We run live shows in which an operator in a sensor suit appears at a distant venue. We need a telepresence humanoid upper body on a stand, which copies the operator's movements before an audience.

1. It copies trunk, head, arms and five-fingered hands, and senses touch at every fingertip.
2. Its eyes stand at 1.3 m or higher, and come down to 1.0 m or lower to meet a seated guest. The whole change takes 6 seconds at most. Overall height is at most 1.8 m.
3. Each arm measures at least 650 mm from shoulder to fingertip. Each hand carries 1 kg, also with both arms stretched out level. Arm joints reach 80 degrees a second, and the elbow folds by at least 120 degrees.
4. It sends a two-eyed view to our computer at the venue by USB.
5. It runs on our 24 V, 600 W floor unit, whose cable ends in a 16-pin M23 plug. Commands arrive on RS-485 in the same cable.
6. Our control desk at the venue has a two-channel stop button and a reset. The robot needs a stop button of its own. After a stop or power failure, neither the body, the arms nor a held object may drop.
7. Covers that move toward each other leave room for a finger to ISO 13854 (25 mm).
8. It passes an 800 mm door, weighs at most 65 kg, and stands free. It can also be bolted down with M12 floor anchors.
9. It works indoors, in dry halls, in sessions of one hour.
10. It looks like a clothed person, with its mechanism mostly hidden, and a light shows that it is powered.
11. We need five a year. This is a premium product: function and looks come before cost, but five sets can't carry the price of moulds.

# The design

**What the show asks of the joints**

1. **Axes.** Copying a person takes 22 body axes: two in the lifter, three each in waist and neck, and seven in each arm. Each hand adds six drives, one per digit and one to swing the thumb.

2. **Worst loads.** Two cases size the machine.
   - Both arms level with 1 kg in each hand: I estimate 15.6 N m at each shoulder and, with the trunk leaning fully forward and the arms square to it, 59.5 N m at the waist, to be confirmed by test.
   - The lifter folded flat: about 20 kg of upper body, 2 kg of payload, 6 kg of upper stage and half of the lower stage's own 4 kg give 30 × 9.81 × 0.28 m = 82 N m at the lower stage.

**Getting down without moving back**

3. **Two opposed folding stages.** The eyes lie about 620 mm above the waist flange. At the brief's limits, a telescopic column would therefore shrink from about 630 to 330 mm. Two sections would overlap by only about 30 mm, so it needs three, and their play adds up below the head. One parallelogram that swings from upright to flat would carry the body 300 mm back for a 300 mm drop, almost to the feet. Two 280 mm stages that lean opposite ways cancel that shift and give 560 mm of travel.

4. **Stage geometry.** Each front pin sits 45 mm forward of the main pin and 40 mm nearer the knee's middle. The two link lines thus stay at least 40 mm apart from upright to flat, and the parallelogram never collapses. A tie block with two 8 mm dowels a side joins the 10 mm side links, so that a stage twists as one. The 12 mm pins run in needle bearings.

5. **Lifter drive.** A 12 × 2 ball screw has a 53 mm lever at full fold, so 82 N m asks 1,550 N. A spring round the push tube gives 5.3 N/mm × 92 mm = 488 N of that. The screw's remaining 1,060 N takes 0.38 N m from a 1.2 N m motor.

**Light joints that bend, hollow joints that twist**

6. **Ball screws for bending.** A hollow geared drive strong enough for the shoulder (16 N m) weighs 920 g; a 42 mm motor with screw and nut weighs 443 g. At the elbow (12 N m) it is again 920 g, against 307 g. With the arm level, the shoulder pitch screw has a 22.8 mm lever: 684 N, or 0.24 of the motor's 0.42 N m. At 90 degrees a second its 40 mm crank asks 1,880 rpm, which calls for a fast winding.

7. **Strain wave drives for twisting.** Five alike turn the neck, upper arms and forearms. Each gives 0.14 N m × 80 × 0.7 = 7.8 N m at 120 degrees a second. Cables pass through their 12 mm bores. A cable 2.5 mm off the axis moves only 3.9 mm in a quarter turn, so it needs no outside loop there.

8. **Paired screws at waist, neck and wrists.** Two push rods bend a cross joint: together they pitch, in opposition they roll. Bent fully forward, the waist's lever is 57.6 mm, and each screw carries 516 N. One motor per axis would carry 1,033 N and need 0.37 of its 0.42 N m, with little left for speed. Profile rails take the rods' side load off the ball nuts. Neck and wrists share one smaller set of pieces.

9. **Two-pivot elbow.** Crossed links make the forearm turn as far again as the driven middle block. Two folds of 68 degrees give 136, and the cables run through the open middle.

**Hands that stay slim**

10. **Servos in the forearm.** A servo with its pulley is 32 mm high, as thick as the whole palm. Six therefore sit in the forearm and pull 0.6 mm cords through sleeves across the wrist. A digit's rated 0.25 N m asks about 36 N of cord, or 0.14 N m from a servo that stalls at 0.6 N m. Brass ferrules spread this over 8.5 mm² of nylon, at about 4 MPa.

11. **Coupled digits.** Link cords turn a digit's joints equally, and an elastic opens them. With 1 kg hung on four fingers at 54 mm, each first joint carries about 0.13 N m.

**Stopping, power and heat**

12. **Brakes on all 22 body axes.** Two channels, at +24 V and −24 V, pass through both stop buttons. Opening either cuts the motor supply and closes the brakes, until the operator resets it. Transistors end the current before the relays open. The robot's button sits between the shoulder blades, clear of the arms.

13. **A shared current budget.** All axes at rated work would take about 33 A, but the floor unit gives 25 A. The controller slows any move above 18 A. A braking resistor takes what the motors feed back.

14. **Heat.** The 16 larger drivers lie on gap pads against the metal frame. A 60 mm fan changes the air under the clothes.

**What five a year allows**

15. **Metal.** Forks, levers and arm frames are milled 7075, because they are slender and highly loaded. Lifter brackets, links and chest plates are 6061; the flat ones are laser-cut, then faced and reamed. Bearing seats in opposite cheeks are reamed in line. Crosses and shoulder shafts are 420 stainless. The base is 10 mm S235, whose weight helps stability.

16. **Skin.** Arm shells, yoke, skull and hands are printed in PA12 powder, which needs no moulds and allows cord ways inside the fingers. Jaw, cheeks and eye band are printed in resin. Jersey covers the torso and shoulders, where rigid covers would block the arms.

17. **Bought parts.** These include motors with brakes and absolute encoders, hollow drives, rails, rod ends, bearings, servos and cameras.

**Assembly**

1. Fit feet, boards and switch box to the base.
2. Build the lifter stages on the bench, then pin them to foot, knee and hip with the column propped.
3. Add the waist drive, fork and cross, then the chest with its drives and boards.
4. Fit the neck and head frame, then the arms from the shoulder outward.
5. Lay cables and cords before their covers close. A bus that shares a bore is drawn through with bare contacts and gets its plug housing afterwards.
6. Zero the encoders, and test both stop channels with the robot's button hanging on its leads.
7. Close the covers of switch box, lifter and arms. Then fit front cloth, front yoke and light, stop button and fan, back cloth, back yoke, face and scarf.

**Service**

- Arm shells, forearm shells and the switch box lid come off with screws.
- Repeat the stop test at each service, and check the two transistors for a short, which the relays would otherwise hide.

**Check against the brief**

- *Copying and touch:* met in axes, with a sensor on all ten digits. The controller trims combined extremes of neck and wrist, and limits forearm twist near full elbow fold. The lifter can only raise and lower the body, not shift it forward or back. The upper arms rise only to level, at 90 degrees; whether the shows need them higher must be asked of the buyer, and would change the shoulders.
- *Eye height:* met, about 1,467 mm down to 907 mm, against 1,300 and 1,000.
- *Change of height in 6 s:* 4.5 s at the rated 20 degrees a second, but missed as a rating under load: the 82 N m at full fold is just over the rated 80 (peak 110), and each kilogram that the changes below add to the upper body brings 2.7 N m more. A stiffer spring or a stronger motor must raise the rating above that total; then it is to be tested loaded.
- *Overall height:* met, 1,631 mm upright, of 1,800 allowed.
- *Arm length:* met, 732 mm to the middle fingertip, where 650 are asked.
- *1 kg at full reach:* missed as a continuous rating. Shoulder pitch needs 15.6 N m against 15, the waist at full forward lean 59.5 against 52, and the elbow, by estimate, about 13 against 12. All three are below their peaks of 24, 70 and 16, so short holds should be possible; to be tested. These joints need longer motors, wound for the same speeds and with drivers for the greater current, rated for at least those loads plus the added weight of motors and hand brakes, which may take shoulder roll past its 16 N m too; whether they fit is to be worked out. Arm twist is open too: with the upper arm and the forearm both level and the elbow at a right angle, 1 kg at 0.34 m from its axis takes 3.3 of the rated 7 N m, and the weight of forearm and hand must still be added. If that passes 7, it needs a larger drive.
- *Arm speed:* rated at 90 degrees a second or more, where the elbow's two pivots give 60 each and 120 together; to be tested loaded.
- *Elbow fold:* met, 136 degrees against 120.
- *Two-eyed USB view:* met with two USB cameras. Of the 5 m that USB 2.0 allows, about 2 m lie in the robot, so a longer way to the computer needs an active cable. The lenses are 114 mm apart, wider than human eyes, so depth looks exaggerated.
- *Floor unit and commands:* met, with 18 A for the motors and 1 A for logic and fan from the unit's 25 A, but not all axes can run at full speed together.
- *Nothing drops:* met by the brakes for body and arms at rest: the elbow comes closest, where 13 N m on a 27 mm lever put 0.15 N m on a brake that holds 0.2. How far a moving arm sinks before its brakes close is to be tested. Missed for held objects: the hand servos go dead and hold only by gear friction. Each hand servo needs a power-off brake that holds at least 0.14 N m at its pulley, which makes the forearm heavier; the servos stand only 7 mm apart, so room for it must still be found.
- *Finger gap:* met between the two stages, with 140 − 20 − 94 = 26 mm between side covers and 26 mm between centre covers. Missed around them: at full fold the lower side covers come within about 19 mm of the lifter's foot, the upper ones come closer still to the soft back hem, and the open links have no guard, so people must keep clear while it moves. A bellows from base to hip must close in the lifter; it will show behind the body, and its depth is still open. It needs a frame behind the base plate, which ends 129 mm short of the folded side covers, and the switch box must make way, for its glands stand 9 mm beside them. Missed at the elbows too: at full fold the shells of forearm and upper arm come closer than 20 mm to each other. Their edges must be cut back until 25 mm stay free at every fold and twist that the controller allows, with jersey over the opening; their new shape is still to be drawn. The wrists miss it as well: with the hand bent back 60 degrees, its heel comes within about 8 mm of the wrist cover, and bent forward as far, within about 22 mm of the forearm shell. Both edges must be cut back in the same way.
- *Door:* met, 680 mm wide with the arms hanging, for a door of 800. It has no wheels, so it is carried or put on a trolley.
- *Mass:* met by estimate as drawn, 57 kg against 65; the weight of the changes is still to be added up.
- *Standing free:* met at rest. The worst pose that the joints allow has the lower stage upright, the upper one flat and the trunk leaning forward with both arms out. Upper body, payload and half the upper stage then give 25 × 9.81 × 0.28 + 59.5 = 128 N m, against the 57 × 9.81 × 0.31 = 173 N m that tips it. Fast moves are to be tested. When it stands straight, a push of about 57 × 9.81 × 0.31 / 1.27 = 136 N at the shoulder tips it, so the base has four M12 anchor holes. The controller always keeps both stages at one angle, which leaves 59.5 of the 128 N m and will keep the bellows straight. The model's show moves still set the stages up to 5 degrees apart: they must be brought to one angle, and the way of thumbs past fingers, and of arms past scarf and shoulder cloth, worked out with them. Standing up to pushes is missed: outriggers on those holes, fitted once it is through the door, must take pushes and sudden stops at full lean; their length still needs its own sum.
- *Dry halls:* met. The ball bearings are sealed, but screws, rails and needle bearings are open, so it must stay dry.
- *One-hour sessions:* to be tested for heat, with the bellows closed round the lifter's motors and drivers.
- *Looks and light:* met with shells, clothes and a lit chest lens; the lifter's links stay partly visible until the bellows covers them, and the bellows then shows behind the body.
- *Five a year:* met, no piece needs a mould.
- *Cost:* not costed.

**What can still drop, pinch or tip**

The model that follows has none of the changes asked for above. Each of them holds up its release. All together may add 65 − 57 = 8 kg.

design.py (build123d, millimetres) builds the pieces and their assembly, and ends with product, the parts list, where each made piece names the folder of its shop programs. Part 1 of 5:

FILE: design.py
"""Telepresence humanoid: a torso with head, arms and cord-driven hands on a two-stage folding lifter.

Bending joints are pushed by ball screws on closed-loop steppers, twisting joints are turned by hollow strain wave drives.
The robot faces -y, and its left is +x.
"""
import functools
import math
from contextlib import contextmanager
from types import SimpleNamespace as Sizes

from build123d import *


# ---- Pose and ranges, degrees from standing straight with the arms hanging ----
POSE = {"lower lifter": 15, "upper lifter": 15, "waist yaw": 0, "waist pitch": 0, "waist roll": 0, "neck yaw": 0, "neck pitch": 0, "neck roll": 0,
        "right shoulder pitch": 46, "right shoulder roll": 31, "right arm twist": 34, "right elbow": 45, "right forearm twist": -36,
        "right wrist roll": 1, "right wrist pitch": -16,
        "right index": 68, "right middle": 42, "right ring": 44, "right little": 39, "right thumb swing": 63, "right thumb": 46,
        "left shoulder pitch": 55, "left shoulder roll": 0, "left arm twist": 13, "left elbow": 23, "left forearm twist": -26,
        "left wrist roll": 2, "left wrist pitch": -23,
        "left index": 56, "left middle": 52, "left ring": 78, "left little": 84, "left thumb swing": 60, "left thumb": 17}
RANGE = {"lifter": (0, 90), "waist yaw": (-45, 45), "waist pitch": (-10, 35), "waist roll": (-10, 10),
         "neck yaw": (-60, 60), "neck pitch": (-20, 45), "neck roll": (-20, 20),
         "shoulder pitch": (-20, 90), "shoulder roll": (0, 90), "arm twist": (-90, 90),
         "elbow": (0, 68),  # the first of two coupled pivots: the forearm folds twice as far. Past 58 the controller keeps the forearm's twist within 30, where the shells are clear
         "forearm twist": (-90, 90), "wrist roll": (-25, 25), "wrist pitch": (-60, 60), "finger": (0, 90)}
# The controller cuts two corners off these: the wrist's pitch and roll, and the neck's pitch and yaw, don't reach their ends together
# Rated and peak torque at the joint (N m), and speed (degrees a second)
RATING = {"lifter": (80, 110, 20), "waist yaw": (10, 24, 60), "waist pitch": (52, 70, 30), "waist roll": (25, 45, 30), "neck yaw": (2, 5, 150),
          "neck pitch": (2, 3, 100), "neck roll": (2, 4, 100), "shoulder pitch": (15, 24, 90), "shoulder roll": (16, 20, 90), "arm twist": (7, 11, 120),
          "elbow": (12, 16, 60), "forearm twist": (7, 11, 120), "wrist roll": (2, 4, 120), "wrist pitch": (2, 2.3, 120), "finger": (0.25, 0.5, 120)}
HANDS = (("right", -1), ("left", 1))

# ---- Standard sizes ----
PITCH = {2: 0.4, 2.5: 0.45, 3: 0.5, 4: 0.7, 5: 0.8, 6: 1, 8: 1.25, 10: 1.5}
CLEAR = {2: 2.4, 2.5: 2.9, 3: 3.4, 4: 4.5, 5: 5.5, 6: 6.6, 8: 9}
CAP_HEAD = {2: (3.8, 1.5), 2.5: (4.5, 2), 3: (5.5, 2.5), 4: (7, 3), 5: (8.5, 4), 6: (10, 5), 8: (13, 6)}  # ISO 4762: across, key
# Screws into metal are set with medium thread locker
LEAD_IN = 0.3  # chamfer at the mouth of a seat
PRESS = 0.01  # a ball bearing's seat is reamed so much under size
GAP = 1  # between a cheek and what swings in it

# Stub pivots: a low-head shoulder screw runs in a flanged bush or bearing in the cheek, with 0.1 to 0.2 of end play under its head
BUSH_4 = Sizes(name="Bush 4", screw="Pivot screw 4", d=4, seat=5.5, wide=4, flange=9.5, lip=0.75, cheek=4, shoulder=7, recess=1.15, thread=3, grip=4, head=7, high=2)
NUT_STUB = Sizes(**vars(BUSH_4) | dict(screw="Nut pivot screw", shoulder=10, recess=4.15))  # the shoulder, not the thread, takes the ball screw's thrust
CRANK_STUB = Sizes(**vars(BUSH_4) | dict(recess=2.1))
BUSH_6 = Sizes(name="Bush 6", screw="Pivot screw 6", d=6, seat=8, wide=6, flange=12, lip=1, cheek=6, shoulder=10, recess=1.8, thread=4, grip=5, head=8, high=2.5)
BUSH_10 = Sizes(name="Bush 10", screw="Lifter pivot screw", d=10, seat=12, wide=10, flange=18, lip=1, cheek=10, shoulder=16, recess=3.8, thread=8, grip=12, head=16, high=4)
BEARING_10 = Sizes(name="Bearing 10", screw="Pivot screw 10", d=10, seat=19, wide=7, flange=21, lip=1.5, race=12.9, cheek=6, shoulder=10, recess=1.2, thread=6, grip=7, head=12.5, high=3)
SHIM = Sizes(room=0.3, play=0.02)  # between a screw's head and a bearing's inner ring, picked at assembly to leave this play, and made captive with retaining compound
FITTED = Sizes(screw="Fitted screw", d=6, shoulder=10, recess=4.5, thread=5, grip=9.5, head=10, high=4.5)  # its head clamps a chest plate, and its shoulder dowels it
BEARING_20 = Sizes(name="Bearing 20", d=20, seat=32, wide=7, flange=35, lip=1.5, race=24)

# Steppers whose shaft is a ball screw, with NEMA 23, 17, 14 and 8 faces; their nuts have a threaded nose
# Pilot and front cap hold a pair of angular contact bearings for the thrust (N). The tail is a power-off brake (across, long), then an absolute encoder
FACE_56 = dict(side=56.4, square=47.14, thread=4, deep=7, pilot=38.1, boss=1.6, bolt="M4x16", under=11, thrust=4000, brake=(52, 14))
FACE_42 = dict(side=42, square=31, thread=3, deep=4.5, pilot=22, boss=6, bolt="M3x10", under=6.5, thrust=1500, brake=(39, 14))
FACE_35 = dict(side=35, square=26, thread=3, deep=4.5, pilot=22, boss=6, bolt="M3x10", under=6.5, thrust=1000, brake=(33, 14))
FACE_20 = dict(side=20, square=16, thread=2, deep=3, pilot=15, boss=1.5, bolt="M2x8", under=6, thrust=300, brake=(16, 9))
ENCODER = Sizes(d=22, long=7)
NUT_12 = dict(screw=12, lead=2, nut=24, nut_long=14, nose=20, nose_pitch=1, nose_long=8)
NUT_8 = dict(screw=8, lead=2, nut=16, nut_long=14, nose=12, nose_pitch=1, nose_long=8)
NUT_6 = dict(screw=6, lead=2, nut=15, nut_long=10, nose=12, nose_pitch=1, nose_long=8)
NUT_4 = dict(screw=4, lead=1, nut=10, nut_long=8, nose=8, nose_pitch=0.75, nose_long=6)
LIFTER_UNIT = Sizes(name="Lifter", stack=60, reach=106, half=47, thick=16, stub=BUSH_10, **FACE_56, **NUT_12)
WAIST_UNIT = Sizes(name="Waist", stack=40, reach=100, **FACE_42, **NUT_8)
PITCH_UNIT = Sizes(name="Pitch", stack=40, reach=98, half=22.5, thick=10, stub=BUSH_6, **FACE_42, **NUT_8)
ROLL_UNIT = Sizes(name="Roll", stack=40, reach=65, half=25, thick=10, stub=BUSH_6, **FACE_42, **NUT_8)
ELBOW_UNIT = Sizes(name="Elbow", stack=42, reach=66, half=23, thick=10, stub=BUSH_6, **FACE_35, **NUT_6)
TILT_UNIT = Sizes(name="Tilt", stack=38, reach=70, **FACE_20, **NUT_4)
NUT_BLOCK = Sizes(half=15, high=17, thick=8)

# Hollow rotary drives. The case holds the strain wave gear with its crossed roller bearing (25 long), then the stepper.
# Brake and encoder (across, long) form a tail behind the foot, which reaches through the plate that it stands on
TWIST = Sizes(name="Twist drive", d=56, high=50, flange=58, foot=5, brake=(30, 14), encoder=(26, 7), bore=12, output=44, pilot=20, circle=31.5, outer_circle=36, feet=(42, 50))
YAW = Sizes(name="Waist drive", d=68, high=42, flange=92, foot=6, brake=(40, 11), encoder=(28, 7), bore=16, output=56, pilot=24, circle=44, bolt_circle=80)
FLANGE = 6  # what is screwed on to a drive's output

# ---- Base ----
BASE = Sizes(half=340, toe=90, bays=(70, 120), thick=10, top=48, feet=620, anchors=540)
FOOT = Sizes(size=(146, 176), thick=10, boss=98, high=50, bolts=(120, 150))
BOX = Sizes(x=190, y=60, wide=124, long=220, high=68, wall=3, ear=(-18, 118), lid_screws=(110, 206), lid_hole=4, socket_z=44, camera=(32, 50))
DUMP = Sizes(y=-32.5, long=50, wide=29, body=15, high=15, foot=2, holes=(39.7, 21.4))  # a 50 W resistor in an aluminium case, which the base plate cools
PANEL_PITCH = 1.5
PANEL_NUT = {22: (29, 6), 20: (26, 6), 16: (19, 3)}  # by thread: across, thick
# Split glands, which close round a cable once its plugs are through the wall; in the box's side, clear of the lifter's covers
GLANDS = (Sizes(name="Loom gland", d=20, across=25, high=21, entry=9, cable=(7, 10), y=-66, z=46),
          Sizes(name="Camera gland", d=16, across=19, high=21, entry=8, cable=(4.5, 10), y=0, z=46),
          Sizes(name="Bus gland", d=16, across=19, high=21, entry=8, cable=(4, 7), y=-31, z=30))

# ---- Lifter: a stage's origin is its end bracket's main pin, with z toward the knee ----
LINK = 280
FRONT_PIN = (-45, 40)
MAIN_PIN_Y = 12  # behind the waist's axis
PIN = Sizes(d=12, play=0.01, head=18, high=2.5, groove=9, clip=1.1, end=2.5)
NEEDLE = Sizes(outside=16, seat=15.965, wide=10)  # HK1210, held by its press in the light metal
WASHER = Sizes(d=20, thick=1.5, recess=0.8)  # bonded into the brackets and the knee, so that the links slide in over it
BRACKET = Sizes(half=47, deck=-25, ledge=-13, wall=22, boss=16, knuckle=12, knuckle_half=30, cable=30, set_x=20, slot=(24, 24), face_holes=(36, 8),
                notch=(18, 10, 20), seam=(88, 2.5, 1, 0, 17), seam_deep=1)
KNEE = Sizes(half=70, boss=15, slot=11, window=(18, 90))
SIDE_LINK = Sizes(x=48, thick=10, end=20, middle=34, taper=224, trunnion=125, cover_screws=(80, 255), windows=((45, 46, 26), (99, 22, 40), (155, 28, 28)))
FRONT_LINK = Sizes(x=31, thick=10, end=12, cover_screws=(50, 240))
TIE = Sizes(y=9, thick=24, z=202, long=68, screws=(13, 32), bore=16, dowels=52)  # a closed section, so that a stage twists as one
# Two dowels a side put the side links' needle bearings in line. The tie's holes are reamed right through in one pass, and a link's with its bearing seats
DOWEL = Sizes(d=8, long=24, hole=7.98, proud=9)
# At every fold the two stages' side covers and centre covers stay 26 apart or more; ISO 13854 asks 25 for a finger
SIDE_COVER = Sizes(wide=50, half=47, start=68, nose=290, wall=2.5, edge=10)
CENTRE_COVER = Sizes(thick=1.5, radius=1.5, front=-16, back=7, start=11, end=LINK + 5, tongue=(78, 16), corner=3)  # its tongue runs round the knee's knuckle, 2.5 off it
PUSH_TUBE = Sizes(d=26, long=108, bore=13, deep=90, collar=37, collar_at=82, collar_thick=4, tongue=16)
SPRING = Sizes(wire=4, outer=36, coils=15, free=178, seat=3)  # of EN 10270-1 DH wire, shot-peened

# ---- Two-axis tilts: origin at the cross, z toward the motors, push rods at +y ----
# A rod end's ball has a neck on each side, and a cap screw through it
ROD_8 = Sizes(name="Waist", thread=8, ball=16, neck=10.4, collar=12, ring=24, wide=9, shank=12.5, long=36, tapped=18, stand=8, bolt="M8x25", nut=4, rod=60, swing=14)
ROD_3 = Sizes(name="Tilt", thread=3, ball=8, neck=4.2, collar=5.5, ring=11, wide=3, shank=5, long=17, tapped=8, stand=5.5, bolt="M3x16", nut=1.5, rod=40, swing=35)
# Miniature profile rails 12 (long carriage) and 7. The carriage takes the rod's moment off the ball nut: it bears 36 and 2.8 N m
RAIL_12 = Sizes(wide=12, high=8, long=115, pitch=25, hole=3.5, head=(6, 4.5), bolt="M3x10", carriage=(27, 45.4), under=3, top=13, screws=(20, 20), thread=3, deep=3.5)
RAIL_7 = Sizes(wide=7, high=4.8, long=75, pitch=15, hole=2.4, head=(4.2, 2.3), bolt="M2x8", carriage=(17, 22.5), under=1.5, top=8, screws=(12, 8), thread=2, deep=2.5)
WAIST = Sizes(name="Waist", unit=WAIST_UNIT, link=ROD_8, stub=BEARING_10, rail=RAIL_12, cross=(26, 20, 9), drop=37, horn=70, rod=101, motor_x=23, motor_y=58,
              rail_y=35, rail_z=30, slider=Sizes(half=14, thick=22, below=14, above=14, bolt="M3x25"), base=30, base_thick=10, face=156, shelf=10, boss=14)
TILT = Sizes(name="Tilt", unit=TILT_UNIT, link=ROD_3, stub=BUSH_4, rail=RAIL_7, cross=(14, 8, 4), drop=24, horn=18, rod=61, motor_x=13, motor_y=11,
             rail_y=-6, rail_z=24, slider=Sizes(half=8, thick=18, below=7, above=9, bolt="M2x20"), base=16, base_thick=6, face=106, shelf=6, boss=6)
TILT_FRAME = Sizes(long=164, flange=8, recess=2.5, notch=5, spine=(-13, TILT.rail_y), half=18, screw_x=4.5, tail=5)
TILT_STOP = Sizes(angle=62, pin=3, hole=2.98, long=8, wing=(10.5, 12))  # a pin in the fork meets a wing of the cross, 20 degrees short of the rods' dead centre
RAIL_PLATE = Sizes(half=32, foot_screws=5, top_screws=15)
RAIL_STOP = Sizes(half=20, z=(21, 29))  # a ledge under both carriages stops the chest before they leave their rails

# ---- Chest: origin at the waist cross ----
SHOULDER = (200, 345)
CHEST = Sizes(inner=23, outer=76, thick=6, front=-34, back=80, deck=375, deck_thick=10, spacers=((-22, 318), (-24.5, 262)),
              fork_screws=(-17, 17), shelf_screws=(-22, 66), deck_screws=(-27, -12), panel_x=55, panel=3)
STOP = Sizes(d=22, neck=13, collar=29.5, cap=40, deep=47, block=(38, 20), terminal=-39)  # between the shoulder blades, out of the reach of arms and lifter
STOP_BRIDGE = Sizes(y=86, z=238, high=40, thick=3, radius=4, front=44, screw_y=52, screws=20)
FAN = Sizes(side=60, thick=25, holes=50, way=57, hub=26, z=296, tab=68, slot=4, slots=7, pitch=7)  # draws air in at the hem, and blows it out of the back
PITCH_LEVER = Sizes(radius=40, angle=36, hub=16, trunnion=(24, -55))
SHAFT = Sizes(flange=44, thick=4, circle=34, screws=5, pilot=12, pin=6, pin_hole=5.98, pin_long=30, play=0.01)  # g6
YOKE_POSTS = ((-94, 282), (0, 282), (94, 282), (0, 332))
POST = Sizes(d=10, long=50, stud=5.5)  # the stud is cut to suit its insert

# ---- Arm: origin at the shoulder, hanging along -z ----
YOKE = Sizes(root=-112, high=22, half=26, boss=15, stop=(-34, -22))
ROLL_LEVER = Sizes(radius=31, angle=35, trunnion=(-37, 20))  # longest with the arm level
ROLL_GUARD = Sizes(half=11, foot=3, long=56, roof=1.5, nose=8, edge=1, rib=6, screws=((-7, 17), (7, 17)))  # keeps the cloth off the turning ball screw
TWIST_AT = 38
UPPER_ARM = 250
ELBOW = Sizes(span=50, half=23, bar=11, boss=13, radius=32, angle=37.5, trunnion=(24, 35.5), crank=16, upper_crank=-68, lower_crank=187, drop=21,
              bridge=(7, -32, -6))
WEB = Sizes(rung=(-110, -128), thick=4, end=-166, way=18, boards=(-116, -154))  # carries three drivers, and takes their heat
ARM_LINER = Sizes(name="Arm cable liner", d=WEB.way, bore=16, long=19)  # nylon, in the bores that cables turn in
FOREARM_LINER = Sizes(name="Forearm cable liner", d=11, bore=9, long=6)
EAR = 7  # round a nut block's pivot

# ---- Hand: origin at the wrist cross, fingers along -z, palm toward -y ----
PALM = Sizes(knuckles=-86, pitch=22, thumb=(40, -14, -50), cover_screws=((-21.5, -66), (21.5, -66)), face=-13, splice=(0, 0, -43), lug=(26, 31), lug_y=-19, lug_wide=8, elastic=(42, 21),
             dimple=3, seam=(-71, 1.2, 0.8))
PALM_ROWS = [(-82, 43, -8, 8, 4, 0), (-75, 43.5, -9.5, 12, 3.8, 0), (-64, 44, -14, 15, 3.6, 0), (-48, 41, -15, 17, 3.2, 0), (-28, 27, -14, 15, 2.6, 0)]
KNUCKLE_PIN = 80
TIP_PAD = Sizes(d=6, thick=2, film=0.5, flat=1.3)  # the film with its adhesive
# Digits, from the palm outward. long: from pin to pin, and to the tip; knuckle: the radius at each joint, and at the tip; tongue: its width at each joint; half: to its sides;
# hub: the radius that link cords run on; throat: how far a fork is cut behind its pin, and how far before the pin the servo's cord runs
FINGER = Sizes(pieces=("Finger root", "Finger middle", "Finger tip"), long=(54, 27, 26), knuckle=(9.5, 7, 5.8, 2.8), tongue=(7.5, 5.5, 5), half=9.5, hub=3, throat=5.5, pin=10)
LONG_FINGER = Sizes(**vars(FINGER) | dict(pieces=("Long finger root", *FINGER.pieces[1:]), long=(58, *FINGER.long[1:])))
LITTLE_FINGER = Sizes(**vars(FINGER) | dict(pieces=("Little finger root", "Little finger middle", "Finger tip"), long=(50, 22, FINGER.long[2]), knuckle=(7.8, 6, *FINGER.knuckle[2:])))
THUMB = Sizes(pieces=("Thumb root", "Thumb middle", "Thumb tip"), long=(42, 31, 28), knuckle=(10, 12.5, 12.5, 11), tongue=(9, 8, 8), half=8.5, hub=4.5, throat=7, pin=16,
              slant=55, way=((3.5, 11, -6), (0, -7, -25)), eye=7, swing_cord=6.5, swing_lever=8.5, swing_bead=3.4)
FINGERS = (FINGER, LONG_FINGER, FINGER, LITTLE_FINGER)
# A servo's cord bends a digit's first joint. A link cord runs over the back of each joint's hub, crosses in the segment, and winds off the next hub from the palm's side:
# a digit's hubs are alike, so all its joints turn alike. An elastic along the back keeps the cords taut, and opens the joints on to their stops
DIGIT = Sizes(pin=2, pin_recess=4, play=0.3, slit=4, link=1.2, back=0.8, bead=2.2, eye_long=5, way=2, eye=1.2)  # a cord's bead stops against an eye
# A sleeve is a close-wound steel coil with a PTFE liner. Each end sits in a ferrule, which spreads the cord's pull over 8.5 mm2 of nylon: 4 MPa rated, 8 at peak
FERRULE = Sizes(d=3.5, long=5, socket=1.7, floor=1.5, cone=20, eye=1, seat=3.7, sunk=2.5)
SERVO = Sizes(long=23, wide=12, ears=32, holes=28, offset=5.5, down=16, up=7, collar=3.5, spline=4.8, spline_high=3)
PULLEY = Sizes(d=7, rim=12, high=5)  # a fist takes 11 mm of cord, or 166 degrees
RACK = Sizes(deck=-31, wing=30, wall=2.5, comb=6, notch=(18, 44), ends=(42, 152), columns=(-19, 0, 19), rows=(68, 116), screws=(52, 146), shell_screw=98, boards=(74, 129),
             windows=(74, 124))

# ---- Boards: outline, thickness 1.6, and screw holes ----
PCB = 1.6
SPACER = 3
STANDOFF = Sizes(high=5, across=4.5, stud=4, tapped=4)
# Over screen and sheath, with thin-walled ETFE cores: 1.5 across at 0.82 mm2, 1.1 at 0.34 mm2 and 0.8 at 0.14 mm2
#   tether 6 x 0.82 + 10 x 0.14; loom and link 6 x 0.82 + 8 x 0.14; motor lead 4 x 0.34 + 6 x 0.14, its encoder pairs screened;
#   bus 4 x 0.34 + 3 x 0.14: VM and GND have two cores and two 3 A contacts each
WIRE = Sizes(loom=8, tether=9, link=8, bus=4.5, lead=5, dump=4, signal=3, servo=2, sleeve=1.6, elastic=1, cord=0.6, sensor=0.5, piping=4.5)
PLUG = 2  # a lead begins so far above its board
DRIVER = Sizes(name="Driver board", size=(46, 36), holes=((-19.5, 0), (19.5, 0)), bridge=(9, -4), sockets={"in": (-11, 13.5), "out": (11, 13.5), "motor": (0, -14)})
GAP_PAD = (10, 14)
HAND_BOARD = Sizes(name="Hand board", size=DRIVER.size, holes=DRIVER.holes,
                   sockets={"in": DRIVER.sockets["in"], "touch": (10, 13.5), **{f"servo {k + 1}": (15 - 6 * k, -12.5) for k in range(6)}})
MASTER = Sizes(name="Master board", size=(104, 44), holes=((-48, -18), (48, -18), (48, 18), (-48, 18)),
               sockets={"loom": (-44, 0.5), **{f"bus {k + 1}": (22 * (k % 4) - 33, 34 * (k // 4) - 17) for k in range(8)}, "light": (47, 10.5), "stop": (47, 1), "fan": (47, -9.5)})
POWER = Sizes(name="Power board", size=(104, 110), holes=((-48, -51), (48, -51), (48, 51), (-48, 51)),
              sockets={"tether": (0, 34), "loom": (-14, -46), "master": (26, -46), "dump": (43, -31)})
LIGHT_BOARD = Sizes(name="Light board", d=44, holes=((-17, 0), (17, 0)), sockets={"in": (0, 0)})
PANEL_DRIVERS = {"waist 1": (-51, 172), "waist yaw": (0, 172), "waist 2": (51, 172), "right shoulder pitch": (-51, 256), "neck yaw": (0, 256),
                 "left shoulder pitch": (51, 256), "right shoulder roll": (-45, 312), "left shoulder roll": (45, 312)}
PANEL_MASTER = (0, 214)
BOX_BOARDS = ((POWER, 38), (MASTER, -70))

# ---- Skin. Rows: place along the body, half width, front, back, fullness (2 is an ellipse), keel at the front, and the back's fullness if it differs ----
CLOTH = 1.5
TORSO_ROWS = [(-95, 128, -90, 94, 2.4, 0), (-60, 120, -80, 92, 2.4, 0), (-20, 107, -73, 92, 2.4, 0), (25, 113, -77, 93, 2.5, 0), (95, 131, -94, 96, 2.6, 0),
              (165, 139, -109, 98, 2.7, 0), (235, 140, -116, 98, 2.7, 0), (295, 138, -113, 96, 2.7, 0), (345, 131, -99, 90, 2.6, 0),
              (385, 118, -78, 78, 2.5, 0), (413, 92, -59, 62, 2.3, 0), (430, 62, -48, 51, 2.1, 0), (450, 50, -44, 46, 2, 0)]
TORSO = Sizes(hem=-79, back_hem=-42, collar=436, armhole=145, socket=60, eyelet=(104, 12))
# A sleeve's head seam and cuff are ellipses round the arm: (x, z) at the armpit and on the outside, and the half width
SLEEVE = Sizes(head=((-45, -62), (39, 30), 51), cuff=((-47, -196), (49, -196), 48), seam=0.2, hole=11)
YOKE_ROWS = [(-4, 232, -136, 108, 2.7, 0), (60, 228, -124, 104, 2.7, 0), (110, 216, -104, 90, 2.9, 0), (150, 199, -80, 76, 3.4, 0), (190, 177, -66, 66, 4, 0)]
YOKE_WALL = 4.3
YOKE_MID = 232  # the height about which the yoke's rows lie
YOKE_EDGE = [(0, 258), (56, 243, 6), (126, 277, 10), (139, 394, 6), (181, 395, 10), (186, 410), (186, 480), (112, 480), (104, 428), (68, 390, 60), (0, 362)]
YOKE_RIM = [(-5, 250), (56, 235), (134, 272), (147, 386), (190, 388), (190, 402), (133, 401, 8), (118.5, 282, 8), (55, 251.5, 6), (-5, 267.5)]
YOKE_FIELD = [(-5, 272), (11, 272, 4), (24, 308, 40), (76, 352, 60), (122, 406, 4), (111, 424, 4), (72, 384, 60), (-5, 352)]  # sunk between the breast plates
YOKE_SUNK = 2.4
YOKE_SCREWS = ((130, -6, 431), (154, -6, 420))
YOKE_SPLIT, YOKE_SEAT = 4, 3.5
LIGHT = Sizes(z=233, d=58, back=-118, cup=52, face=-137, lens=51, bezel=12, screw=3.5)
HEAD_ROWS = [(-10, 54, -82, 50, 2.8, 15), (24, 71, -88, 68, 2.9, 15), (55, 83, -94, 84, 3, 13), (100, 90, -100, 98, 3, 6), (150, 93, -102, 106, 2.8, 2),
             (195, 92, -94, 104, 2.7, 1), (228, 81, -76, 90, 2.6, 1), (248, 63, -52, 70, 2.5, 0), (259, 36, -24, 42, 2.3, 0), (263, 9, 0, 18, 2, 0)]
HEAD = Sizes(plate=2.5, scoop=1.3, skull=2, glue=0.05, split=8, cross=8, rim=40, nape=(40, 50), lugs=((78, 186), (71, 58)))
EYE = Sizes(x=57, z=99, d=38, face=-99, splay=16, window=26, way=24, recess=2, ring=(30, 32), field=(68, 16, 5), floor=1.3)
BROW_EDGE = [(0, 113), (51, 115), (55, 160, 200), (63, 205, 150), (65, 280)]
BROW_SCOOP = [(14, 168, 4), (35, 168, 5), (33, 194, 30), (19, 234, 0.8)]
JAW_EDGE = [(0, -4), (28, 8, 80), (54, 25, 3), (51, 77, 2), (30, 79, 40), (0, 76)]
CHEEK_EDGE = [(78, 44), (68, 52, 14), (60, 78, 30), (59, 122), (64, 160, 150), (78, 204, 30), (84, 214), (110, 214), (110, 44)]
CHEEK_SIDE = [(-120, 30), (-26, 30), (-16, 70, 150), (-12, 125, 90), (6, 165, 50), (42, 186), (30, 230), (-120, 230)]
CAMERA = Sizes(z=EYE.z - HEAD.cross, wide=24, high=36, long=56, front=-72, barrel=20, nose=20, screw=-40, boards=(82, 120))  # its lens, just behind the window, sees 120 degrees
SHELL = 2.5
ARM_SHELL_ROWS = [(-308, 46, -84, 34, 3.2, 0), (-280, 55, -76, 48, 3, 0), (-250, 60, -64, 55, 2.7, 0), (-205, 62, -55, 57, 2.5, 0), (-140, 61, -56, 56, 2.4, 0),
                  (-60, 54, -54, 54, 2.1, 0)]
# A plate's outline from the side: the top that both have, then the lower edge of the outer (+1) and of the inner plate (-1), from the front to the back
ARM_SHELL_TOP = [(70, -100), (18, -70), (-20, -70), (-42, -132), (-70, -132)]
ARM_SHELL_EDGE = {1: [(-70, -212), (-30, -212), (-18, -232), (-53, -280), (-36, -303), (-6, -293), (36, -262), (70, -258)],
                  -1: [(-70, -212), (-30, -212), (-18, -232), (-34, -272), (-22, -286), (4, -280), (36, -262), (70, -258)]}
ARM_SHELL_SCREWS = (-92, -187)
SLEEVE_COLLAR = Sizes(d=16, x={1: (45.2, 49.4), -1: (46, 47.4)})  # round each screw well; they hold the sleeve between the two plates
ARM_SHELL_FLUTE = ((19, -92, 1), (27, -140, 3))
SHELL_SUNK = 1  # flutes, and the rims of windows
ARM_WINDOW = Sizes(edge=[(36, -195, 8), (45, -112)], vents=(-128, -151, -174))
FOREARM_ROWS = [(14, 43, -51, 29, 2.8, 0, 2.2), (48, 53.5, -55, 35.5, 2.9, 0, 2.1), (85, 59, -57, 43, 2.8, 0, 2.1), (130, 60.5, -57, 48, 2.7, 0, 2.1), (172, 56, -52, 48, 2.4, 0, 2),
                (215, 46, -46, 46, 2, 0, 2)]
FOREARM_SIDE = [(-70, 24), (-34, 18), (-2, 28), (20, 50), (70, 50), (70, 220), (-70, 220)]
FOREARM_MOUTH = [(34, 0), (34, 49), (10, 70, 10)]  # runs on up the back of the arm
FOREARM_FRONT = [(-80, 0), (80, 0), (80, 162), (30, 168, 20), (-16, 210, 16), (-80, 210)]
FOREARM_WINDOW = Sizes(wide=36, long=92, y=-13, z=100, rim=5, scoop=10, vents=(78, 100, 122, 144))
WRIST_ROWS = [(10, 42, -46, 28, 3.4, 0, 4), (28, 43, -48, 28, 3.2, 0, 3), (48, 49, -51, 32, 2.9, 0, 2.1), (78, 53.5, -53, 36.5, 2.8, 0, 2)]
WRIST_COVER = Sizes(wall=1.5, side=[(-23, 32, 4), (-4, 14, 6), (70, 14), (70, 76), (20, 76, 4), (10, 50, 6), (-23, 50, 2)], screw=(-18, 46))
SCARF = 1.5
# The scarf is gathered into a twisted hank: from the end that is bunched on the chest, round the back of the neck, to the end that is tucked in under the chin.
# Rows: angle from the front, reach, height, half thickness, half height, lean, twist
SCARF_HANK = [(21, 86, 395, 4, 11, 20, 240), (15, 89.5, 393, 11, 17, 10, 230), (4, 93.5, 390, 13, 19, 10, 195), (-8, 95, 386, 9, 14, 20, 160), (-16, 99, 399, 11, 27, 10, 140),
              (-30, 97, 412, 12, 34, 12, 135), (-48, 95, 430, 11, 38, 12, 150), (-66, 90, 430, 9, 21, 10, 190), (-82, 89, 451, 12, 31, 3, 225), (-105, 82, 452, 12, 27, 8, 200),
              (-135, 72, 447, 12, 23, 10, 170), (-180, 63, 442, 12, 21, 10, 135), (-225, 66, 446, 12, 22, 10, 110), (-262, 68, 448, 11, 22, 10, 75), (-298, 71, 448, 11, 20, 10, 55),
              (-322, 76.5, 438, 11, 16, 0, 30), (-345, 77, 425, 13, 15, 10, -10), (-368, 74, 423, 12, 14, 10, -40), (-392, 69, 441, 6, 9, 0, -70)]
SCARF_PLEATS = ((0, 5), (48, 3), (80, 6), (138, 2), (170, 5), (232, 4), (282, 6), (330, 3))  # round the hank: where each crease lies, and how far the next fold bulges
# The loose end over the left shoulder: rows of points from the knot to the hem. Each runs in from the outer edge, round the fold, and back over the top
SCARF_TAIL = [[(84, -38, 452), (81, -44, 450), (78, -47, 450), (74, -51, 449), (70, -53, 447), (66, -58, 445), (63, -60, 444), (59, -63, 444),
               (57, -66, 447), (59, -69, 451), (65, -70, 454), (70, -66, 455), (75, -62, 456)],
              [(139, -72, 423), (127, -85, 420), (117, -87, 417), (108, -94, 414), (96, -92, 414), (86, -95, 413), (76, -95, 412), (68, -97, 412),
               (59, -103, 419), (65, -110, 427), (76, -112, 431), (88, -104, 433), (100, -101, 438)],
              [(203, -56, 394), (182, -88, 387), (163, -87, 384), (144, -106, 375), (126, -102, 374), (108, -107, 373), (91, -110, 372), (76, -112, 375),
               (63, -119, 384), (70, -129, 394), (87, -132, 401), (107, -122, 405), (123, -118, 413)],
              [(230, -86, 353), (210, -120, 346), (187, -118, 343), (167, -142, 331), (150, -132, 331), (133, -120, 331), (114, -120, 328), (93, -121, 333),
               (80, -129, 342), (86, -143, 355), (102, -139, 363), (120, -150, 377), (138, -134, 389)],
              [(243, -132, 320), (220, -166, 312), (198, -168, 304), (182, -190, 294), (162, -166, 300), (141, -160, 304), (119, -148, 289), (101, -132, 293),
               (92, -140, 305), (99, -156, 316), (111, -168, 334), (134, -172, 352), (151, -152, 368)]]


# ======== Sketches and features that many pieces share ========
X, Y, Z = Vector(1, 0, 0), Vector(0, 1, 0), Vector(0, 0, 1)
BOTH = (-1, 1)
UP = (Align.CENTER, Align.CENTER, Align.MIN)
CUT, KEEP = Mode.SUBTRACT, Mode.INTERSECT
HOLES = []


def sin(degrees):
    return math.sin(math.radians(degrees))


def cos(degrees):
    return math.cos(math.radians(degrees))


def polar(radius, degrees):
    return radius * cos(degrees), radius * sin(degrees)


def ring(circle, count=4, first=45):
    return [polar(circle / 2, first + 360 * k / count) for k in range(count)]


def square(side, other=None):
    return [(a * side / 2, b * (other or side) / 2) for a, b in ((1, 1), (-1, 1), (-1, -1), (1, -1))]


def at(point, up=Z, along=None):
    """A place with its z along up."""
    return Plane(point, x_dir=along or (Y if abs(Vector(up).X) > 0.9 else X), z_dir=up).location


def piece(make):
    """Builds a piece once, and keeps its table of holes with it for the machines."""
    @functools.cache
    def made():
        HOLES.clear()
        part = make()
        part.holes = list(HOLES)
        return part
    return functools.wraps(make)(made)


def outline(*corners):
    """A polygon of (u, v) or (u, v, corner radius)."""
    with BuildSketch() as sketch:
        with BuildLine():
            turn = sum(a[0] * b[1] - a[1] * b[0] for a, b in zip(corners, corners[1:] + corners[:1]))
            Polyline(*[c[:2] for c in corners[::1 if turn > 0 else -1]], close=True)
        make_face()
        for u, v, radius in (c for c in corners if len(c) > 2):
            fillet(sketch.vertices().sort_by_distance((u, v, 0))[0], radius)
    return sketch.sketch


def symmetric(half):
    return outline(*half, *[(-c[0], *c[1:]) for c in half[::-1] if c[0]])


def belt(*wheels):
    """The outline stretched anticlockwise round circles (u, v, radius); radius 0 is a corner."""
    runs = []
    for (u0, v0, r0), (u1, v1, r1) in zip(wheels, wheels[1:] + wheels[:1]):
        out = math.degrees(math.atan2(v1 - v0, u1 - u0) - math.acos((r0 - r1) / math.hypot(u1 - u0, v1 - v0)))
        runs.append((Vector(u0, v0) + polar(r0, out), Vector(u1, v1) + polar(r1, out)))
    with BuildSketch() as sketch:
        with BuildLine():
            for (a, b), (c, _) in zip(runs, runs[1:] + runs[:1]):
                Line(a, b)
                if (c - b).length > 1e-6:
                    TangentArc(b, c, tangent=b - a)
        make_face()
    return sketch.sketch


def oblong(wide, long, corner, u=0, v=0):
    with BuildSketch() as sketch:
        with Locations((u, v)):
            RectangleRounded(wide, long, corner)
    return sketch.sketch


def pad(sketch, axis, start, end, mode=Mode.ADD):
    """Extrudes a sketch along X (drawn in y, z), Y (in x, z) or Z (in x, y)."""
    plane = Plane.YZ if axis is X else Plane.XZ if axis is Y else Plane.XY
    return extrude(Pos(axis * start) * (plane * sketch), abs(end - start), dir=axis * math.copysign(1, end - start), mode=mode)


def turned(*corners, mode=Mode.ADD):
    """Revolves a profile of (radius, z) about Z."""
    return revolve(Plane.XZ * outline(*corners), Axis.Z, mode=mode)


def block(xs, ys, zs, mode=Mode.ADD):
    with Locations((sum(xs) / 2, sum(ys) / 2, sum(zs) / 2)):
        return Box(*(abs(b - a) for a, b in (xs, ys, zs)), mode=mode)


def span(half):
    return -half, half


def boss(d, long, way, *spots, mode=Mode.ADD):
    with Locations(*[at(spot, way) for spot in spots]):
        return Cylinder(d / 2, long, align=UP, mode=mode)


def drill(d, deep, way, *spots, kind="drill", **more):
    boss(d, deep, way, *spots, mode=CUT)
    HOLES.extend(Sizes(kind=kind, d=d, deep=deep, way=way, at=Vector(spot), **more) for spot in spots)


def countersink(d, top, way, *spots):
    with Locations(*[at(spot, way) for spot in spots]):
        Cone(top / 2, d / 2, (top - d) / 2, align=UP, mode=CUT)
    HOLES.extend(Sizes(kind="sink", d=d, top=top, deep=(top - d) / 2, way=way, at=Vector(spot)) for spot in spots)


def counterbore(d, deep, way, *spots):
    drill(d, deep, way, *spots, kind="pocket")


def ream(d, deep, way, *spots, far=True):
    """A reamed seat right through, with a lead-in at its mouths."""
    drill(d, deep, way, *spots, kind="ream")
    countersink(d, d + 2 * LEAD_IN, way, *spots)
    if far:
        countersink(d, d + 2 * LEAD_IN, -way, *[Vector(spot) + way * deep for spot in spots])


def cable_mouths(d, low, high):
    """Chamfers on an upright bore that cables pass."""
    countersink(d, d + 1, Z, (0, 0, low))
    countersink(d, d + 1, -Z, (0, 0, high))


def tap(d, deep, way, *spots, blind=False, pitch=None):
    pitch = pitch or PITCH[d]
    drill(d, deep, way, *spots, kind="tap", pitch=pitch, blind=blind)
    if blind:
        boss(d - pitch, deep + 2 * pitch, way, *spots, mode=CUT)


def stub_holes(stub, half, axis, centre=(0, 0, 0), wall=None):
    """Recess and thread for a pivot screw on each side of what swings in a fork; wall: tapped right through so much."""
    for s in BOTH:
        mouth = Vector(centre) + axis * (s * half)
        counterbore(stub.d, stub.recess, axis * -s, mouth)
        deep = wall - stub.recess if wall else stub.grip + 1.5 * PITCH[stub.thread]
        tap(stub.thread, deep, axis * -s, mouth - axis * (s * stub.recess), blind=not wall)


def stub_seats(stub, half, axis, centre=(0, 0, 0)):
    """The seats in both cheeks of a fork round something 2 x half wide, reamed in line."""
    outside = half + GAP + stub.cheek
    ream(stub.seat - (PRESS if hasattr(stub, "race") else 0), 2 * outside, -axis, Vector(centre) + axis * outside)


def motor_face(unit, thick, way, *centres):
    """Pilot bore and screw holes for motors behind a plate; centres lie on the side of the screw heads."""
    spots = [Vector(centre) + corner for centre in centres for corner in square(unit.square)]
    drill(CLEAR[unit.thread], thick, way, *spots)
    if thick > unit.under:
        counterbore(CAP_HEAD[unit.thread][0] + 1, thick - unit.under, way, *spots)
    if unit is not LIFTER_UNIT:
        counterbore(unit.pilot + 0.1, thick, way, *centres)


def smoothed(rows, count):
    """Rows at even steps on curves that pass through the given ones without overshooting."""
    steps = [math.hypot(b[0] - a[0], max(abs(v - u) for u, v in zip(a[1:4], b[1:4]))) for a, b in zip(rows, rows[1:])]
    rates = [[(v - u) / h for u, v in zip(a, b)] for a, b, h in zip(rows, rows[1:], steps)]
    slopes = [rates[0], *([2 * p * q / (p + q) if p * q > 0 else 0 for p, q in zip(a, b)] for a, b in zip(rates, rates[1:])), rates[-1]]
    for i in range(count):
        s, k = i * sum(steps) / (count - 1), 0
        while k < len(steps) - 1 and s > steps[k]:
            s, k = s - steps[k], k + 1
        t, h = s / steps[k], steps[k]
        yield [(1 + 2 * t) * (1 - t) ** 2 * a + t * (1 - t) ** 2 * h * p + t * t * (3 - 2 * t) * b + t * t * (t - 1) * h * q
               for a, b, p, q in zip(rows[k], rows[k + 1], slopes[k], slopes[k + 1])]


def girth(row, angle):
    """A point of a row's section; angle 0 is the front."""
    z, half, front, back, full, keel, *behind = row
    full = behind[0] if behind and cos(angle) < 0 else full
    reach = (abs(sin(angle)) ** full + abs(cos(angle)) ** full) ** (-1 / full)
    u, v = reach * sin(angle), reach * cos(angle)
    return Vector(half * u, (front + back) / 2 - (back - front) / 2 * v - keel * max(v, 0) * (1 - abs(u)) ** 2, z)


def skin(rows, inset=0.0, seam=0, count=16, around=32):
    """A smooth solid along Z through rows, with its surface set in by inset."""
    rows = list(smoothed(rows, count))
    angles = [seam + 360 * k / around for k in range(around)]
    sections = []
    for i, row in enumerate(rows):
        below, above = rows[max(i - 1, 0)], rows[min(i + 1, count - 1)]
        points = [girth(row, a) - (girth(row, a + 1) - girth(row, a - 1)).cross(girth(above, a) - girth(below, a)).normalized() * inset for a in angles]
        if i in (0, count - 1):
            level = row[0] - inset if row[1] < 10 else row[0] + (0.1 if i else -0.1) * inset  # a crown closes, other ends stay open
            points = [Vector(p.X, p.Y, level) for p in points]
        sections.append(Wire([Edge.make_spline(points + points[:1], parameters=list(range(around + 1)))]))
    return Solid.make_loft(sections)


def mirrored(part):
    with BuildPart() as p:
        mirror(part, about=Plane.YZ)
    return p.part


# ======== Base and lifter ========
BOX_EARS = [(s * BOX.ear[0], s * BOX.ear[1]) for s in BOTH]
DUMP_SCREWS = square(*DUMP.holes)[::2]
BONDING_SCREW = (0, BRACKET.notch[1] / 2 - MAIN_PIN_Y - BRACKET.half, BRACKET.deck + BRACKET.notch[2])  # takes the drain wires of the cables' screens, which aren't drawn
TIE_SCREWS = [(TIE.y + TIE.thick / 2 + y, TIE.z + z) for y, z in square(*TIE.screws)]
TIE_DOWELS = [(TIE.y + TIE.thick / 2, TIE.z + s * TIE.dowels / 2) for s in BOTH]


@piece
def make_base_plate():
    b = BASE
    toe, (side, end) = b.half - b.toe, b.bays
    corner = [(b.half - side, toe - side, 60), (b.half, toe, 30), (b.half, b.half, 30), (toe, b.half, 30), (toe - end, b.half - end, 60)]
    with BuildPart() as p:
        pad(symmetric([(x, -y, r) for x, y, r in corner[::-1]] + corner), Z, 0, b.thick)
        boss(13.5, b.thick, Z, *square(b.anchors), mode=CUT)  # for M12 floor anchors
        tap(10, b.thick, -Z, *[(x, y, b.thick) for x, y in square(b.feet)])
        tap(8, b.thick, -Z, *[(x, y, b.thick) for x, y in square(*FOOT.bolts)])
        tap(4, b.thick, -Z, *[(BOX.x + x, BOX.y + y, b.thick) for x, y in BOX_EARS])
        tap(3, b.thick, -Z, *[(BOX.x + x, BOX.y + DUMP.y + y, b.thick) for x, y in DUMP_SCREWS])
        tap(2.5, b.thick, -Z, *[(BOX.x + x, BOX.y + along + y, b.thick) for board, along in BOX_BOARDS for x, y in board.holes])
    return p.part


@piece
def make_switch_box():
    with BuildPart() as p:
        pad(oblong(BOX.wide, BOX.long, 7), Z, 0, BOX.high)
        for ear in BOX_EARS:
            pad(oblong(24, 22, 3, *ear), Z, 0, 5)
        pad(oblong(BOX.wide - 2 * BOX.wall, BOX.long - 2 * BOX.wall, 4), Z, 0, BOX.high, CUT)
        boss(10, BOX.high, Z, *square(*BOX.lid_screws))
        drill(4, 7, -Z, *[(x, y, BOX.high) for x, y in square(*BOX.lid_screws)])
        drill(CLEAR[4], 5, Z, *BOX_EARS)
        drill(20.4, BOX.wall, -Y, (0, BOX.long / 2, BOX.socket_z))
        drill(16.4, BOX.wall, -Y, *[(s * BOX.camera[0], BOX.long / 2, BOX.camera[1]) for s in BOTH])
        for gland in GLANDS:
            drill(gland.d + 0.4, BOX.wall, X, (-BOX.wide / 2, gland.y, gland.z))
        for k in range(5):
            pad(oblong(3, 26, 1.4, 30 + 9 * k, 38), X, BOX.wide / 2 - BOX.wall, BOX.wide / 2, CUT)
    return p.part


@piece
def make_switch_box_lid():
    with BuildPart() as p:
        pad(oblong(BOX.wide, BOX.long, 7), Z, 0, BOX.wall)
        fillet(p.edges().group_by(Axis.Z)[-1], 2)
        for inset, mode in ((BOX.wall + 0.3, Mode.ADD), (2 * BOX.wall, CUT)):  # a lip locates it in the box
            pad(oblong(BOX.wide - 2 * inset, BOX.long - 2 * inset, 28 - inset), Z, -3, 0, mode)
        for y in (-BOX.long / 4, 0, BOX.long / 4):
            pad(oblong(BOX.wide - 3 * BOX.wall, BOX.wall, 0.5, 0, y), Z, -3, 0)
        drill(BOX.lid_hole, BOX.wall, Z, *square(*BOX.lid_screws))
    return p.part


@piece
def make_lifter_foot():
    with BuildPart() as p:
        pad(oblong(*FOOT.size, 13), Z, 0, FOOT.thick)
        boss(FOOT.boss, FOOT.high, Z, (0, 0, 0))
        counterbore(60, FOOT.high, -Z, (0, 0, FOOT.high))
        drill(CLEAR[8], FOOT.thick, Z, *square(*FOOT.bolts))
        drill(CLEAR[6], FOOT.high, Z, *ring(YAW.bolt_circle, 6, 0))
        counterbore(11, 10, Z, *ring(YAW.bolt_circle, 6, 0))
    return p.part


def pin_seats(half, *pins):
    """Bores for the lifter's pins, with a recess for a thrust washer at each end."""
    for s in BOTH:
        counterbore(WASHER.d + 0.2, WASHER.recess, X * -s, *[(s * half, *pin) for pin in pins])
    ream(PIN.d, 2 * (half - WASHER.recess), -X, *[(half - WASHER.recess, *pin) for pin in pins])


@piece
def make_end_bracket():
    b, (pin_y, pin_z) = BRACKET, FRONT_PIN
    front, back = -MAIN_PIN_Y - b.half, -MAIN_PIN_Y + b.half
    with BuildPart() as p:
        pad(outline((front, b.deck), (back, b.deck), (back, b.ledge - 4), (b.boss, b.ledge + 4, 9), (b.boss, b.boss, 15), (pin_y + b.knuckle, b.boss, 5.9),
                    (pin_y + b.knuckle, b.wall), (front, b.wall)), X, -b.half, b.half)
        pad(belt((front, b.wall, 0), (pin_y + b.knuckle, b.wall, 0), (pin_y, pin_z, b.knuckle)), X, -b.knuckle_half, b.knuckle_half)
        pad(oblong(b.notch[0], 2 * b.notch[1], 5.5, 0, front), Z, b.deck, BONDING_SCREW[2], CUT)
        tap(4, 13, Z, BONDING_SCREW, blind=True)
        pad(oblong(*b.seam), Y, front, front + b.seam_deep, CUT)
        counterbore(b.cable, b.wall - b.deck, Z, (0, -MAIN_PIN_Y, b.deck))
        counterbore(YAW.brake[0] + GAP, YAW.brake[1] + GAP, Z, (0, -MAIN_PIN_Y, b.deck))
        block(span(b.slot[0] / 2), (front, pin_y + b.knuckle), (b.slot[1], pin_z + b.knuckle), CUT)
        pin_seats(b.half, (0, 0))
        pin_seats(b.knuckle_half, FRONT_PIN)
        tap(4, 8, Y, *[(s * b.face_holes[0], front, b.face_holes[1]) for s in BOTH], blind=True)
        tap(6, 12, Z, *[(x, y - MAIN_PIN_Y, b.deck) for x, y in ring(YAW.bolt_circle, 6, 0) if y < 30], blind=True)
        tap(6, 16, Z, *[(x, y - MAIN_PIN_Y, b.deck) for x, y in ring(YAW.bolt_circle, 6, 0) if y > 30])
        tap(5, b.boss - 4, -Y, (b.set_x, b.boss, 0))
        tap(5, pin_y - front - 4, Y, (b.set_x, front, pin_z))
    return p.part


@piece
def make_knee():
    pin_y, pin_z = FRONT_PIN[0], KNEE.half - FRONT_PIN[1]
    nose, top, r = pin_y - BRACKET.knuckle, pin_z + BRACKET.knuckle, KNEE.boss
    with BuildPart() as p:
        pad(belt((0, -KNEE.half, r), (0, KNEE.half, r)), X, -BRACKET.half, BRACKET.half)
        with BuildSketch() as side:
            add(outline((0, -KNEE.half), (0, KNEE.half), (-r, KNEE.half), (-r, top, 6), (pin_y, top), (pin_y, -top), (-r, -top, 6), (-r, -KNEE.half)))
            with Locations(*[(pin_y, s * pin_z) for s in BOTH]):
                Circle(BRACKET.knuckle)
            with Locations((pin_y, 0)):  # the centre covers swing in between the knuckles, and their ends never near the floor of this throat
                SlotCenterToCenter(2 * (CENTRE_COVER.end - LINK), 2 * (pin_z - BRACKET.knuckle), mode=CUT)
        pad(side.sketch, X, -BRACKET.knuckle_half, BRACKET.knuckle_half)
        pad(oblong(*KNEE.window, 6), X, -BRACKET.half, BRACKET.half, CUT)
        block(span(KNEE.slot / 2), (nose, pin_y + 19), span(top), CUT)
        pin_seats(BRACKET.half, *[(0, s * KNEE.half) for s in BOTH])
        pin_seats(BRACKET.knuckle_half, *[(pin_y, s * pin_z) for s in BOTH])
        tap(5, r - 4, -Y, *[(-s * BRACKET.set_x, r, s * KNEE.half) for s in BOTH])
        tap(5, BRACKET.knuckle - 4, Y, *[(-s * BRACKET.set_x, nose, s * pin_z) for s in BOTH])
    return p.part

@piece
def make_side_link():
    k = SIDE_LINK
    with BuildPart() as p:
        pad(belt((0, 0, k.end), (0, k.cover_screws[0], k.middle), (0, k.taper, k.middle), (0, LINK, k.end), (0, k.taper, k.middle),
                 (0, k.cover_screws[0], k.middle)), X, -k.thick / 2, k.thick / 2)
        for z, long, wide in k.windows:
            pad(oblong(wide, long, 10, 0, z), X, -k.thick, k.thick, CUT)
        ream(NEEDLE.seat, k.thick, -X, (k.thick / 2, 0, 0), (k.thick / 2, 0, LINK))
        ream(BUSH_10.seat, k.thick, -X, (k.thick / 2, 0, k.trunnion))
        ream(DOWEL.d, k.thick, -X, *[(k.thick / 2, *spot) for spot in TIE_DOWELS])
        drill(CLEAR[6], k.thick, -X, *[(k.thick / 2, *spot) for spot in TIE_SCREWS])
        tap(4, k.thick, -X, *[(k.thick / 2, 0, z) for z in k.cover_screws])
    return p.part


@piece
def make_tie_plate():
    t, half = TIE, SIDE_LINK.x
    with BuildPart() as p:
        block(span(half), span(t.long / 2), (0, t.thick))
        drill(t.bore, 2 * half, -X, (half, 0, t.thick / 2))
        ream(DOWEL.hole, 2 * half, -X, *[(half, s * t.dowels / 2, t.thick / 2) for s in BOTH])
        tap(2.5, STANDOFF.stud + 1, -Z, *[(x, y, t.thick) for x, y in DRIVER.holes], blind=True)
        for s in BOTH:
            tap(6, 17, X * -s, *[(s * half, y, t.thick / 2 + z) for z, y in square(*t.screws)], blind=True)
    return p.part


@piece
def make_parallel_link():
    k = FRONT_LINK
    with BuildPart() as p:
        pad(belt((0, 0, k.end), (0, LINK, k.end)), X, -k.thick / 2, k.thick / 2)
        for s in BOTH:
            pad(oblong(10, 74, 4.5, 0, LINK / 2 + s * 44), X, -k.thick, k.thick, CUT)
        ream(NEEDLE.seat, k.thick, -X, (k.thick / 2, 0, 0), (k.thick / 2, 0, LINK))
        tap(4, k.thick, -X, *[(k.thick / 2, 0, z) for z in k.cover_screws])
    return p.part


@piece
def make_centre_cover():
    c, inside = CENTRE_COVER, FRONT_LINK.x + FRONT_LINK.thick
    outside, half, root = inside + c.thick, c.tongue[0] / 2, c.end - c.tongue[1]
    with BuildPart() as p:
        pad(symmetric([(outside, c.front, c.radius + c.thick), (outside, c.back), (inside, c.back), (inside, c.front + c.thick, c.radius)]), Z, c.start, root)
        pad(symmetric([(half, root), (half, c.end, c.corner)]), Y, c.front, c.front + c.thick)
        drill(CLEAR[4], 2 * outside, X, *[(-outside, 0, z) for z in FRONT_LINK.cover_screws])
    return p.part


@piece
def make_side_cover():
    c, link = SIDE_COVER, SIDE_LINK

    def tub(inset):
        with BuildPart() as body:
            corner, half = 14 - inset, c.half - inset
            pad(belt((14 - c.half, c.start + 14, corner), (c.half - 14, c.start + 14, corner), (0, c.nose, half)), X, 0, c.wide - inset)
            fillet(body.edges().group_by(Axis.X)[-1], c.edge - inset)
        return body.part

    with BuildPart() as p:
        add(tub(0))
        add(tub(c.wall), mode=CUT)
        block((0, link.thick + 0.5), span(link.middle), (c.start, c.start + c.wall), CUT)
        boss(14, c.wide - link.thick - 1, X, *[(link.thick, 0, z) for z in link.cover_screws])
        drill(8.5, c.wide - link.thick - 4, -X, *[(c.wide, 0, z) for z in link.cover_screws])
        drill(CLEAR[4], c.wide, -X, *[(c.wide, 0, z) for z in link.cover_screws])
    return p.part


def pin_profile(grip):
    """A headed pin, g6, with a groove for a DIN 6799 clip; z = 0 is under its head."""
    r, groove = (PIN.d - PIN.play) / 2, grip + 0.2
    end = groove + PIN.clip + 0.1 + PIN.end
    return [(0, -PIN.high), (PIN.head / 2, -PIN.high), (PIN.head / 2, 0), (r, 0), (r, groove), (PIN.groove / 2, groove), (PIN.groove / 2, groove + PIN.clip + 0.1),
            (r, groove + PIN.clip + 0.1), (r, end - 0.8), (r - 0.8, end), (0, end)]


@piece
def make_main_pin():
    with BuildPart() as p:
        turned(*pin_profile(2 * (SIDE_LINK.x + SIDE_LINK.thick)))
    return p.part


@piece
def make_front_pin():
    with BuildPart() as p:
        turned(*pin_profile(2 * (FRONT_LINK.x + FRONT_LINK.thick)))
    return p.part


def push_tube_profile():
    t = PUSH_TUBE
    return [(0, 0), (t.d / 2 - 0.5, 0), (t.d / 2, 0.5), (t.d / 2, t.collar_at), (t.collar / 2, t.collar_at), (t.collar / 2, t.collar_at + t.collar_thick),
            (t.d / 2, t.collar_at + t.collar_thick), (t.d / 2, t.long + 4), (5, t.long + 12), (0, t.long + 12)]


@piece
def make_push_tube():
    t, unit = PUSH_TUBE, LIFTER_UNIT
    with BuildPart() as p:
        turned(*push_tube_profile())
        for s in BOTH:
            block((s * NEEDLE.wide / 2, s * t.d), span(t.d), (t.long - t.tongue, t.long + t.d), CUT)
        boss(t.bore, t.deep, Z, (0, 0, 0), mode=CUT)
        tap(unit.nose, unit.nose_long + 2, Z, (0, 0, 0), blind=True, pitch=unit.nose_pitch)
        ream(NEEDLE.seat, NEEDLE.wide, -X, (NEEDLE.wide / 2, 0, t.long))
    return p.part


def lifter_eye(angle):
    """The knee's front pin, seen from the trunnion along the side links."""
    return Vector(0, 0, LINK - SIDE_LINK.trunnion) + Vector(0, *FRONT_PIN).rotate(Axis.X, angle)


SPRING_FOOT = LIFTER_UNIT.thick / 2 - SPRING.seat
SPRING_FITTED = lifter_eye(POSE["lower lifter"]).length - PUSH_TUBE.long + PUSH_TUBE.collar_at - SPRING_FOOT


@piece
def make_lifter_spring():
    with BuildPart() as p:
        Cylinder(SPRING.outer / 2, SPRING_FITTED, align=UP)
        Cylinder(SPRING.outer / 2 - SPRING.wire, SPRING_FITTED, align=UP, mode=CUT)
    return p.part


@piece
def make_lifter_trunnion():
    u = LIFTER_UNIT
    top, wide = u.thick / 2, 30
    with BuildPart() as p:
        pad(symmetric([(wide, -wide, 4), (wide, -11, 6), (u.half, -11), (u.half, 11), (wide, 11, 6), (wide, wide, 4)]), Z, -top, top)
        motor_face(u, u.thick, -Z, (0, 0, top))
        counterbore(PUSH_TUBE.d + 1, u.thick, -Z, (0, 0, top))
        counterbore(SPRING.outer + 1, SPRING.seat, -Z, (0, 0, top))
        counterbore(u.pilot + 0.1, 2, Z, (0, 0, -top))
        stub_holes(u.stub, u.half, X)
    return p.part


# ======== Screw units of the arms ========
def trunnion(unit):
    with BuildPart() as p:
        pad(oblong(2 * unit.half, unit.side + 1, 4), Z, -unit.thick / 2, unit.thick / 2)
        motor_face(unit, unit.thick, -Z, (0, 0, unit.thick / 2))
        stub_holes(unit.stub, unit.half, X)
        if unit is ROLL_UNIT:
            tap(3, unit.thick, -Z, *[(x, y, unit.thick / 2) for x, y in ROLL_GUARD.screws])
    return p.part


@piece
def make_pitch_trunnion():
    return trunnion(PITCH_UNIT)


@piece
def make_shoulder_trunnion():
    return trunnion(ROLL_UNIT)


@piece
def make_elbow_trunnion():
    return trunnion(ELBOW_UNIT)


@piece
def make_roll_screw_guard():
    """A roof over the nut's whole stroke; its origin is on the trunnion's face."""
    g, under, top = ROLL_GUARD, NUT_BLOCK.high / 2 + GAP, ROLL_UNIT.side / 2
    with BuildPart() as p:
        pad(belt((-g.half, g.foot, 0), (g.half, g.foot, 0), (0, g.long - g.nose, g.nose)), Y, under, under + g.roof)
        fillet(p.edges().group_by(Axis.Y)[-1].sort_by(Axis.Z)[1:], g.edge)
        block(span(g.half), (under, top), (0, g.foot))
        pad(outline((under + g.roof, g.foot), (top, g.foot), (under + g.roof, g.long - 2 * g.edge)), X, *span(g.rib / 2))
        boss(CLEAR[3], g.foot, Z, *[(x, y, 0) for x, y in g.screws], mode=CUT)
    return p.part


@piece
def make_nut_block():
    n = NUT_BLOCK
    with BuildPart() as p:
        pad(oblong(2 * n.half, n.high, 3), Z, -n.thick / 2, n.thick / 2)
        tap(PITCH_UNIT.nose, n.thick, -Z, (0, 0, n.thick / 2), pitch=PITCH_UNIT.nose_pitch)
        stub_holes(NUT_STUB, n.half, X, wall=n.half - PITCH_UNIT.nose / 2 + 1)
    return p.part


# ======== Two-axis tilts of waist, neck and wrists ========
def cheeks(tilt, k):
    """Inside and outside of the cheeks that carry a cross about x (k = 0) or y (k = 1)."""
    return tilt.cross[k] + GAP, tilt.cross[k] + GAP + tilt.stub.cheek
